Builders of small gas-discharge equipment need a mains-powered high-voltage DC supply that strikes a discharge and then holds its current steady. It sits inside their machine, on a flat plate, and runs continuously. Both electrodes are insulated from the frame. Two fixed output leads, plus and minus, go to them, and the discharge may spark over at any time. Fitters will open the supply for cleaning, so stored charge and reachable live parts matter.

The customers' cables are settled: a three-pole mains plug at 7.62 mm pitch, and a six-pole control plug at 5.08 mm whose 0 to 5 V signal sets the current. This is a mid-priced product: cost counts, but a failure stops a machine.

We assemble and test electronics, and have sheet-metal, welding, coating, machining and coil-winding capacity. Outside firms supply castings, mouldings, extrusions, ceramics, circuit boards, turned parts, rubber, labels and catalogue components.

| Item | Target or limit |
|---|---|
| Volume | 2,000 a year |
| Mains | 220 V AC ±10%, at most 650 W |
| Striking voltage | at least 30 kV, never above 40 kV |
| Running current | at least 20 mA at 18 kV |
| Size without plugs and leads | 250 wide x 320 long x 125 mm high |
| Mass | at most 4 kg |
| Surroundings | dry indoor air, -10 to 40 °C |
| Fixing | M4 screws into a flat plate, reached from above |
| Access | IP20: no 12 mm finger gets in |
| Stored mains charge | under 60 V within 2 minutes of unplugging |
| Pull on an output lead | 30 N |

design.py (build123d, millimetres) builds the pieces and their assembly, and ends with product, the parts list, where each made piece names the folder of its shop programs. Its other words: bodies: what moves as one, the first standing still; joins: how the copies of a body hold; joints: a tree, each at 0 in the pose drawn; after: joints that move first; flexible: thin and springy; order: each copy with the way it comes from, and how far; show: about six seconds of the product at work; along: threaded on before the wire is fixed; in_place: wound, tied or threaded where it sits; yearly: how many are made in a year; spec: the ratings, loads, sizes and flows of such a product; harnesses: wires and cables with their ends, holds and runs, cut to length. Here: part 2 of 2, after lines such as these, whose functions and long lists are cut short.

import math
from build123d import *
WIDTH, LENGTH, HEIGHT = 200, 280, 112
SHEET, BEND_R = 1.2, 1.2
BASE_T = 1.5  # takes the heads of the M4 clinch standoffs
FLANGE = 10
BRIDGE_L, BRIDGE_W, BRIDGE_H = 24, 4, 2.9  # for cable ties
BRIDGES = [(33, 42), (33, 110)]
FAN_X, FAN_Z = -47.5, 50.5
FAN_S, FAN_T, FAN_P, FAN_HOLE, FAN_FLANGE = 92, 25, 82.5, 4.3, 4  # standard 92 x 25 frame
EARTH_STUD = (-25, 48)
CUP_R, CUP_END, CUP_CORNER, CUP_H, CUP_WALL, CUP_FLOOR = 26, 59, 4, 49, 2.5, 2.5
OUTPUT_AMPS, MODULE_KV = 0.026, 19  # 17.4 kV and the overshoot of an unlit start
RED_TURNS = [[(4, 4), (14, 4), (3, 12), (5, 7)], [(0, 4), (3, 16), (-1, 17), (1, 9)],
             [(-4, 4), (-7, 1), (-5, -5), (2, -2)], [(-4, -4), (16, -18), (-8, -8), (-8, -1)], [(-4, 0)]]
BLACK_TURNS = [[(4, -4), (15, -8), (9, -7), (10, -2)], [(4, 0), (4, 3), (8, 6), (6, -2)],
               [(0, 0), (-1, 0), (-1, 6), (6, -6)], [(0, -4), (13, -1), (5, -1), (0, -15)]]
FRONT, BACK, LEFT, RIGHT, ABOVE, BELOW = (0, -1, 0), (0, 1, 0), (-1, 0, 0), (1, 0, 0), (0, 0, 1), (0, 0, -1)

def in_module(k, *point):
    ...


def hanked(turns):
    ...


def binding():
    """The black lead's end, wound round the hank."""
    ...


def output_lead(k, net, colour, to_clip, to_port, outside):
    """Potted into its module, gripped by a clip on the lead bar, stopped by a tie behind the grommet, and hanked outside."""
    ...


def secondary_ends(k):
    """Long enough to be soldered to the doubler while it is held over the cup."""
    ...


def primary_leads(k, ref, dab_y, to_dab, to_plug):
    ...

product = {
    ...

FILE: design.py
    "harnesses": [
        output_lead(1, "PLUS", "red", [160, (70, 172, 75), (72, 152, 95), (78, 100, 95)], [66, (74, 38, 93), (55, 25, 83)],
                    [(45, -13, 83), (35, -27, 86), *hanked(RED_TURNS)]),
        output_lead(2, "MINUS", "black", [108, (70, 122, 75), (72, 106, 91), (78, 80, 86)], [104, (79, 30, 72), (74, 23, 42), (54, 19, 31)],
                    [(50, -10, 34), (51, -18, 46), (53, -20, 69), (39, -20, 81), *hanked(BLACK_TURNS), *binding()]),
        secondary_ends(1), secondary_ends(2),
        primary_leads(1, "J3", 205, [75, (18, 245, 70)], 100), primary_leads(2, "J4", 86, [65, (18, 52, 70)], 55),
        {"name": "Returns and taps", "after": "Module screw-1",
         "ends": {**{name: {"board": f"Doubler board-{k}", "ref": ref, "after": f"Doubler board-{k}"}
                     for name, k, ref in (("plus", 1, "J2"), ("plus_tap", 1, "J6"), ("minus", 2, "J1"), ("minus_tap", 2, "J5"))},
                  "block": {"board": "Main board-1", "ref": "J6", "out": RIGHT}},
         "holds": {"dab": {"by": "glue", "on": "Cup-1", "at": in_module(1, -CUP_R - CUP_WALL - 2, -53, 42), "along": ABOVE}},
         "runs": [["block", 65, (13, 178, 36), "dab", 90, (22, 168, 90), "plus"], ["dab", 80, (22, 164, 86), "plus_tap"],
                  ["dab", 100, (22, 142, 90), "minus"], ["dab", 90, (22, 145, 85), "minus_tap"]],
         "wires": [["NEAR_PLUS>MINUS_TAP", "minus_tap.1", "block.1", "AWG24 silicone grey"],
                   ["PLUS>SENSE", "minus.1", "block.2", "AWG20 silicone white", OUTPUT_AMPS],
                   ["MINUS>RETURN", "plus.1", "block.3", "AWG20 silicone blue", OUTPUT_AMPS],
                   ["NEAR_MINUS>PLUS_TAP", "plus_tap.1", "block.4", "AWG24 silicone yellow"]]},
        {"name": "Fan lead", "after": "Board screw-1",
         "ends": {"fan": {"on": "Fan frame-1", "by": "lead", "at": (FAN_X + FAN_S / 2, SHEET + FAN_FLANGE / 2, 20),
                          "out": RIGHT, "row": ABOVE, "pitch": 1.4},
                  "plug": {"board": "Main board-1", "ref": "J5"}},
         "holds": {f"tie{n}": {"tie": "Base-1", "at": (x, y, BASE_T + BRIDGE_H + 1.4), "along": BACK} for n, (x, y) in enumerate(BRIDGES, 1)},
         "runs": [["fan", 65, "tie1", 69, "tie2", 85, (22, 145, 12), (6, 153, 28), "plug"]],
         "wires": [["+12V", "fan.1", "plug.1", "AWG26 red", 0.22], ["GND", "fan.2", "plug.2", "AWG26 black", 0.22]]},
        {"name": "Earth wire", "after": "Board screw-1",
         "ends": {"pad": {"board": "Main board-1", "ref": "J7", "after": "Sink screw-1"},
                  "lug": {"on": "Earth stud-1", "by": "ring M4", "at": (EARTH_STUD[0], LENGTH - SHEET, EARTH_STUD[1]),
                          "out": LEFT, "row": FRONT}},
         "runs": [["pad", 58, "lug"]], "wires": [["GND>PE", "pad.1", "lug.1", "1.5 mm2 green-yellow"]]},
    ],
    "spec": {"volts": 220, "watts": 550, "ip": 20, "range_c": [-10, 40], "size": [WIDTH + 2 * FLANGE, None, HEIGHT], "grams": 3100,
             "mates": [["Output panel-1", "holes 82.5"]]},
    "show": [{"light": True, "seconds": 1}, {"move": {"fan": 2880}, "seconds": 5, "steady": True}],
}
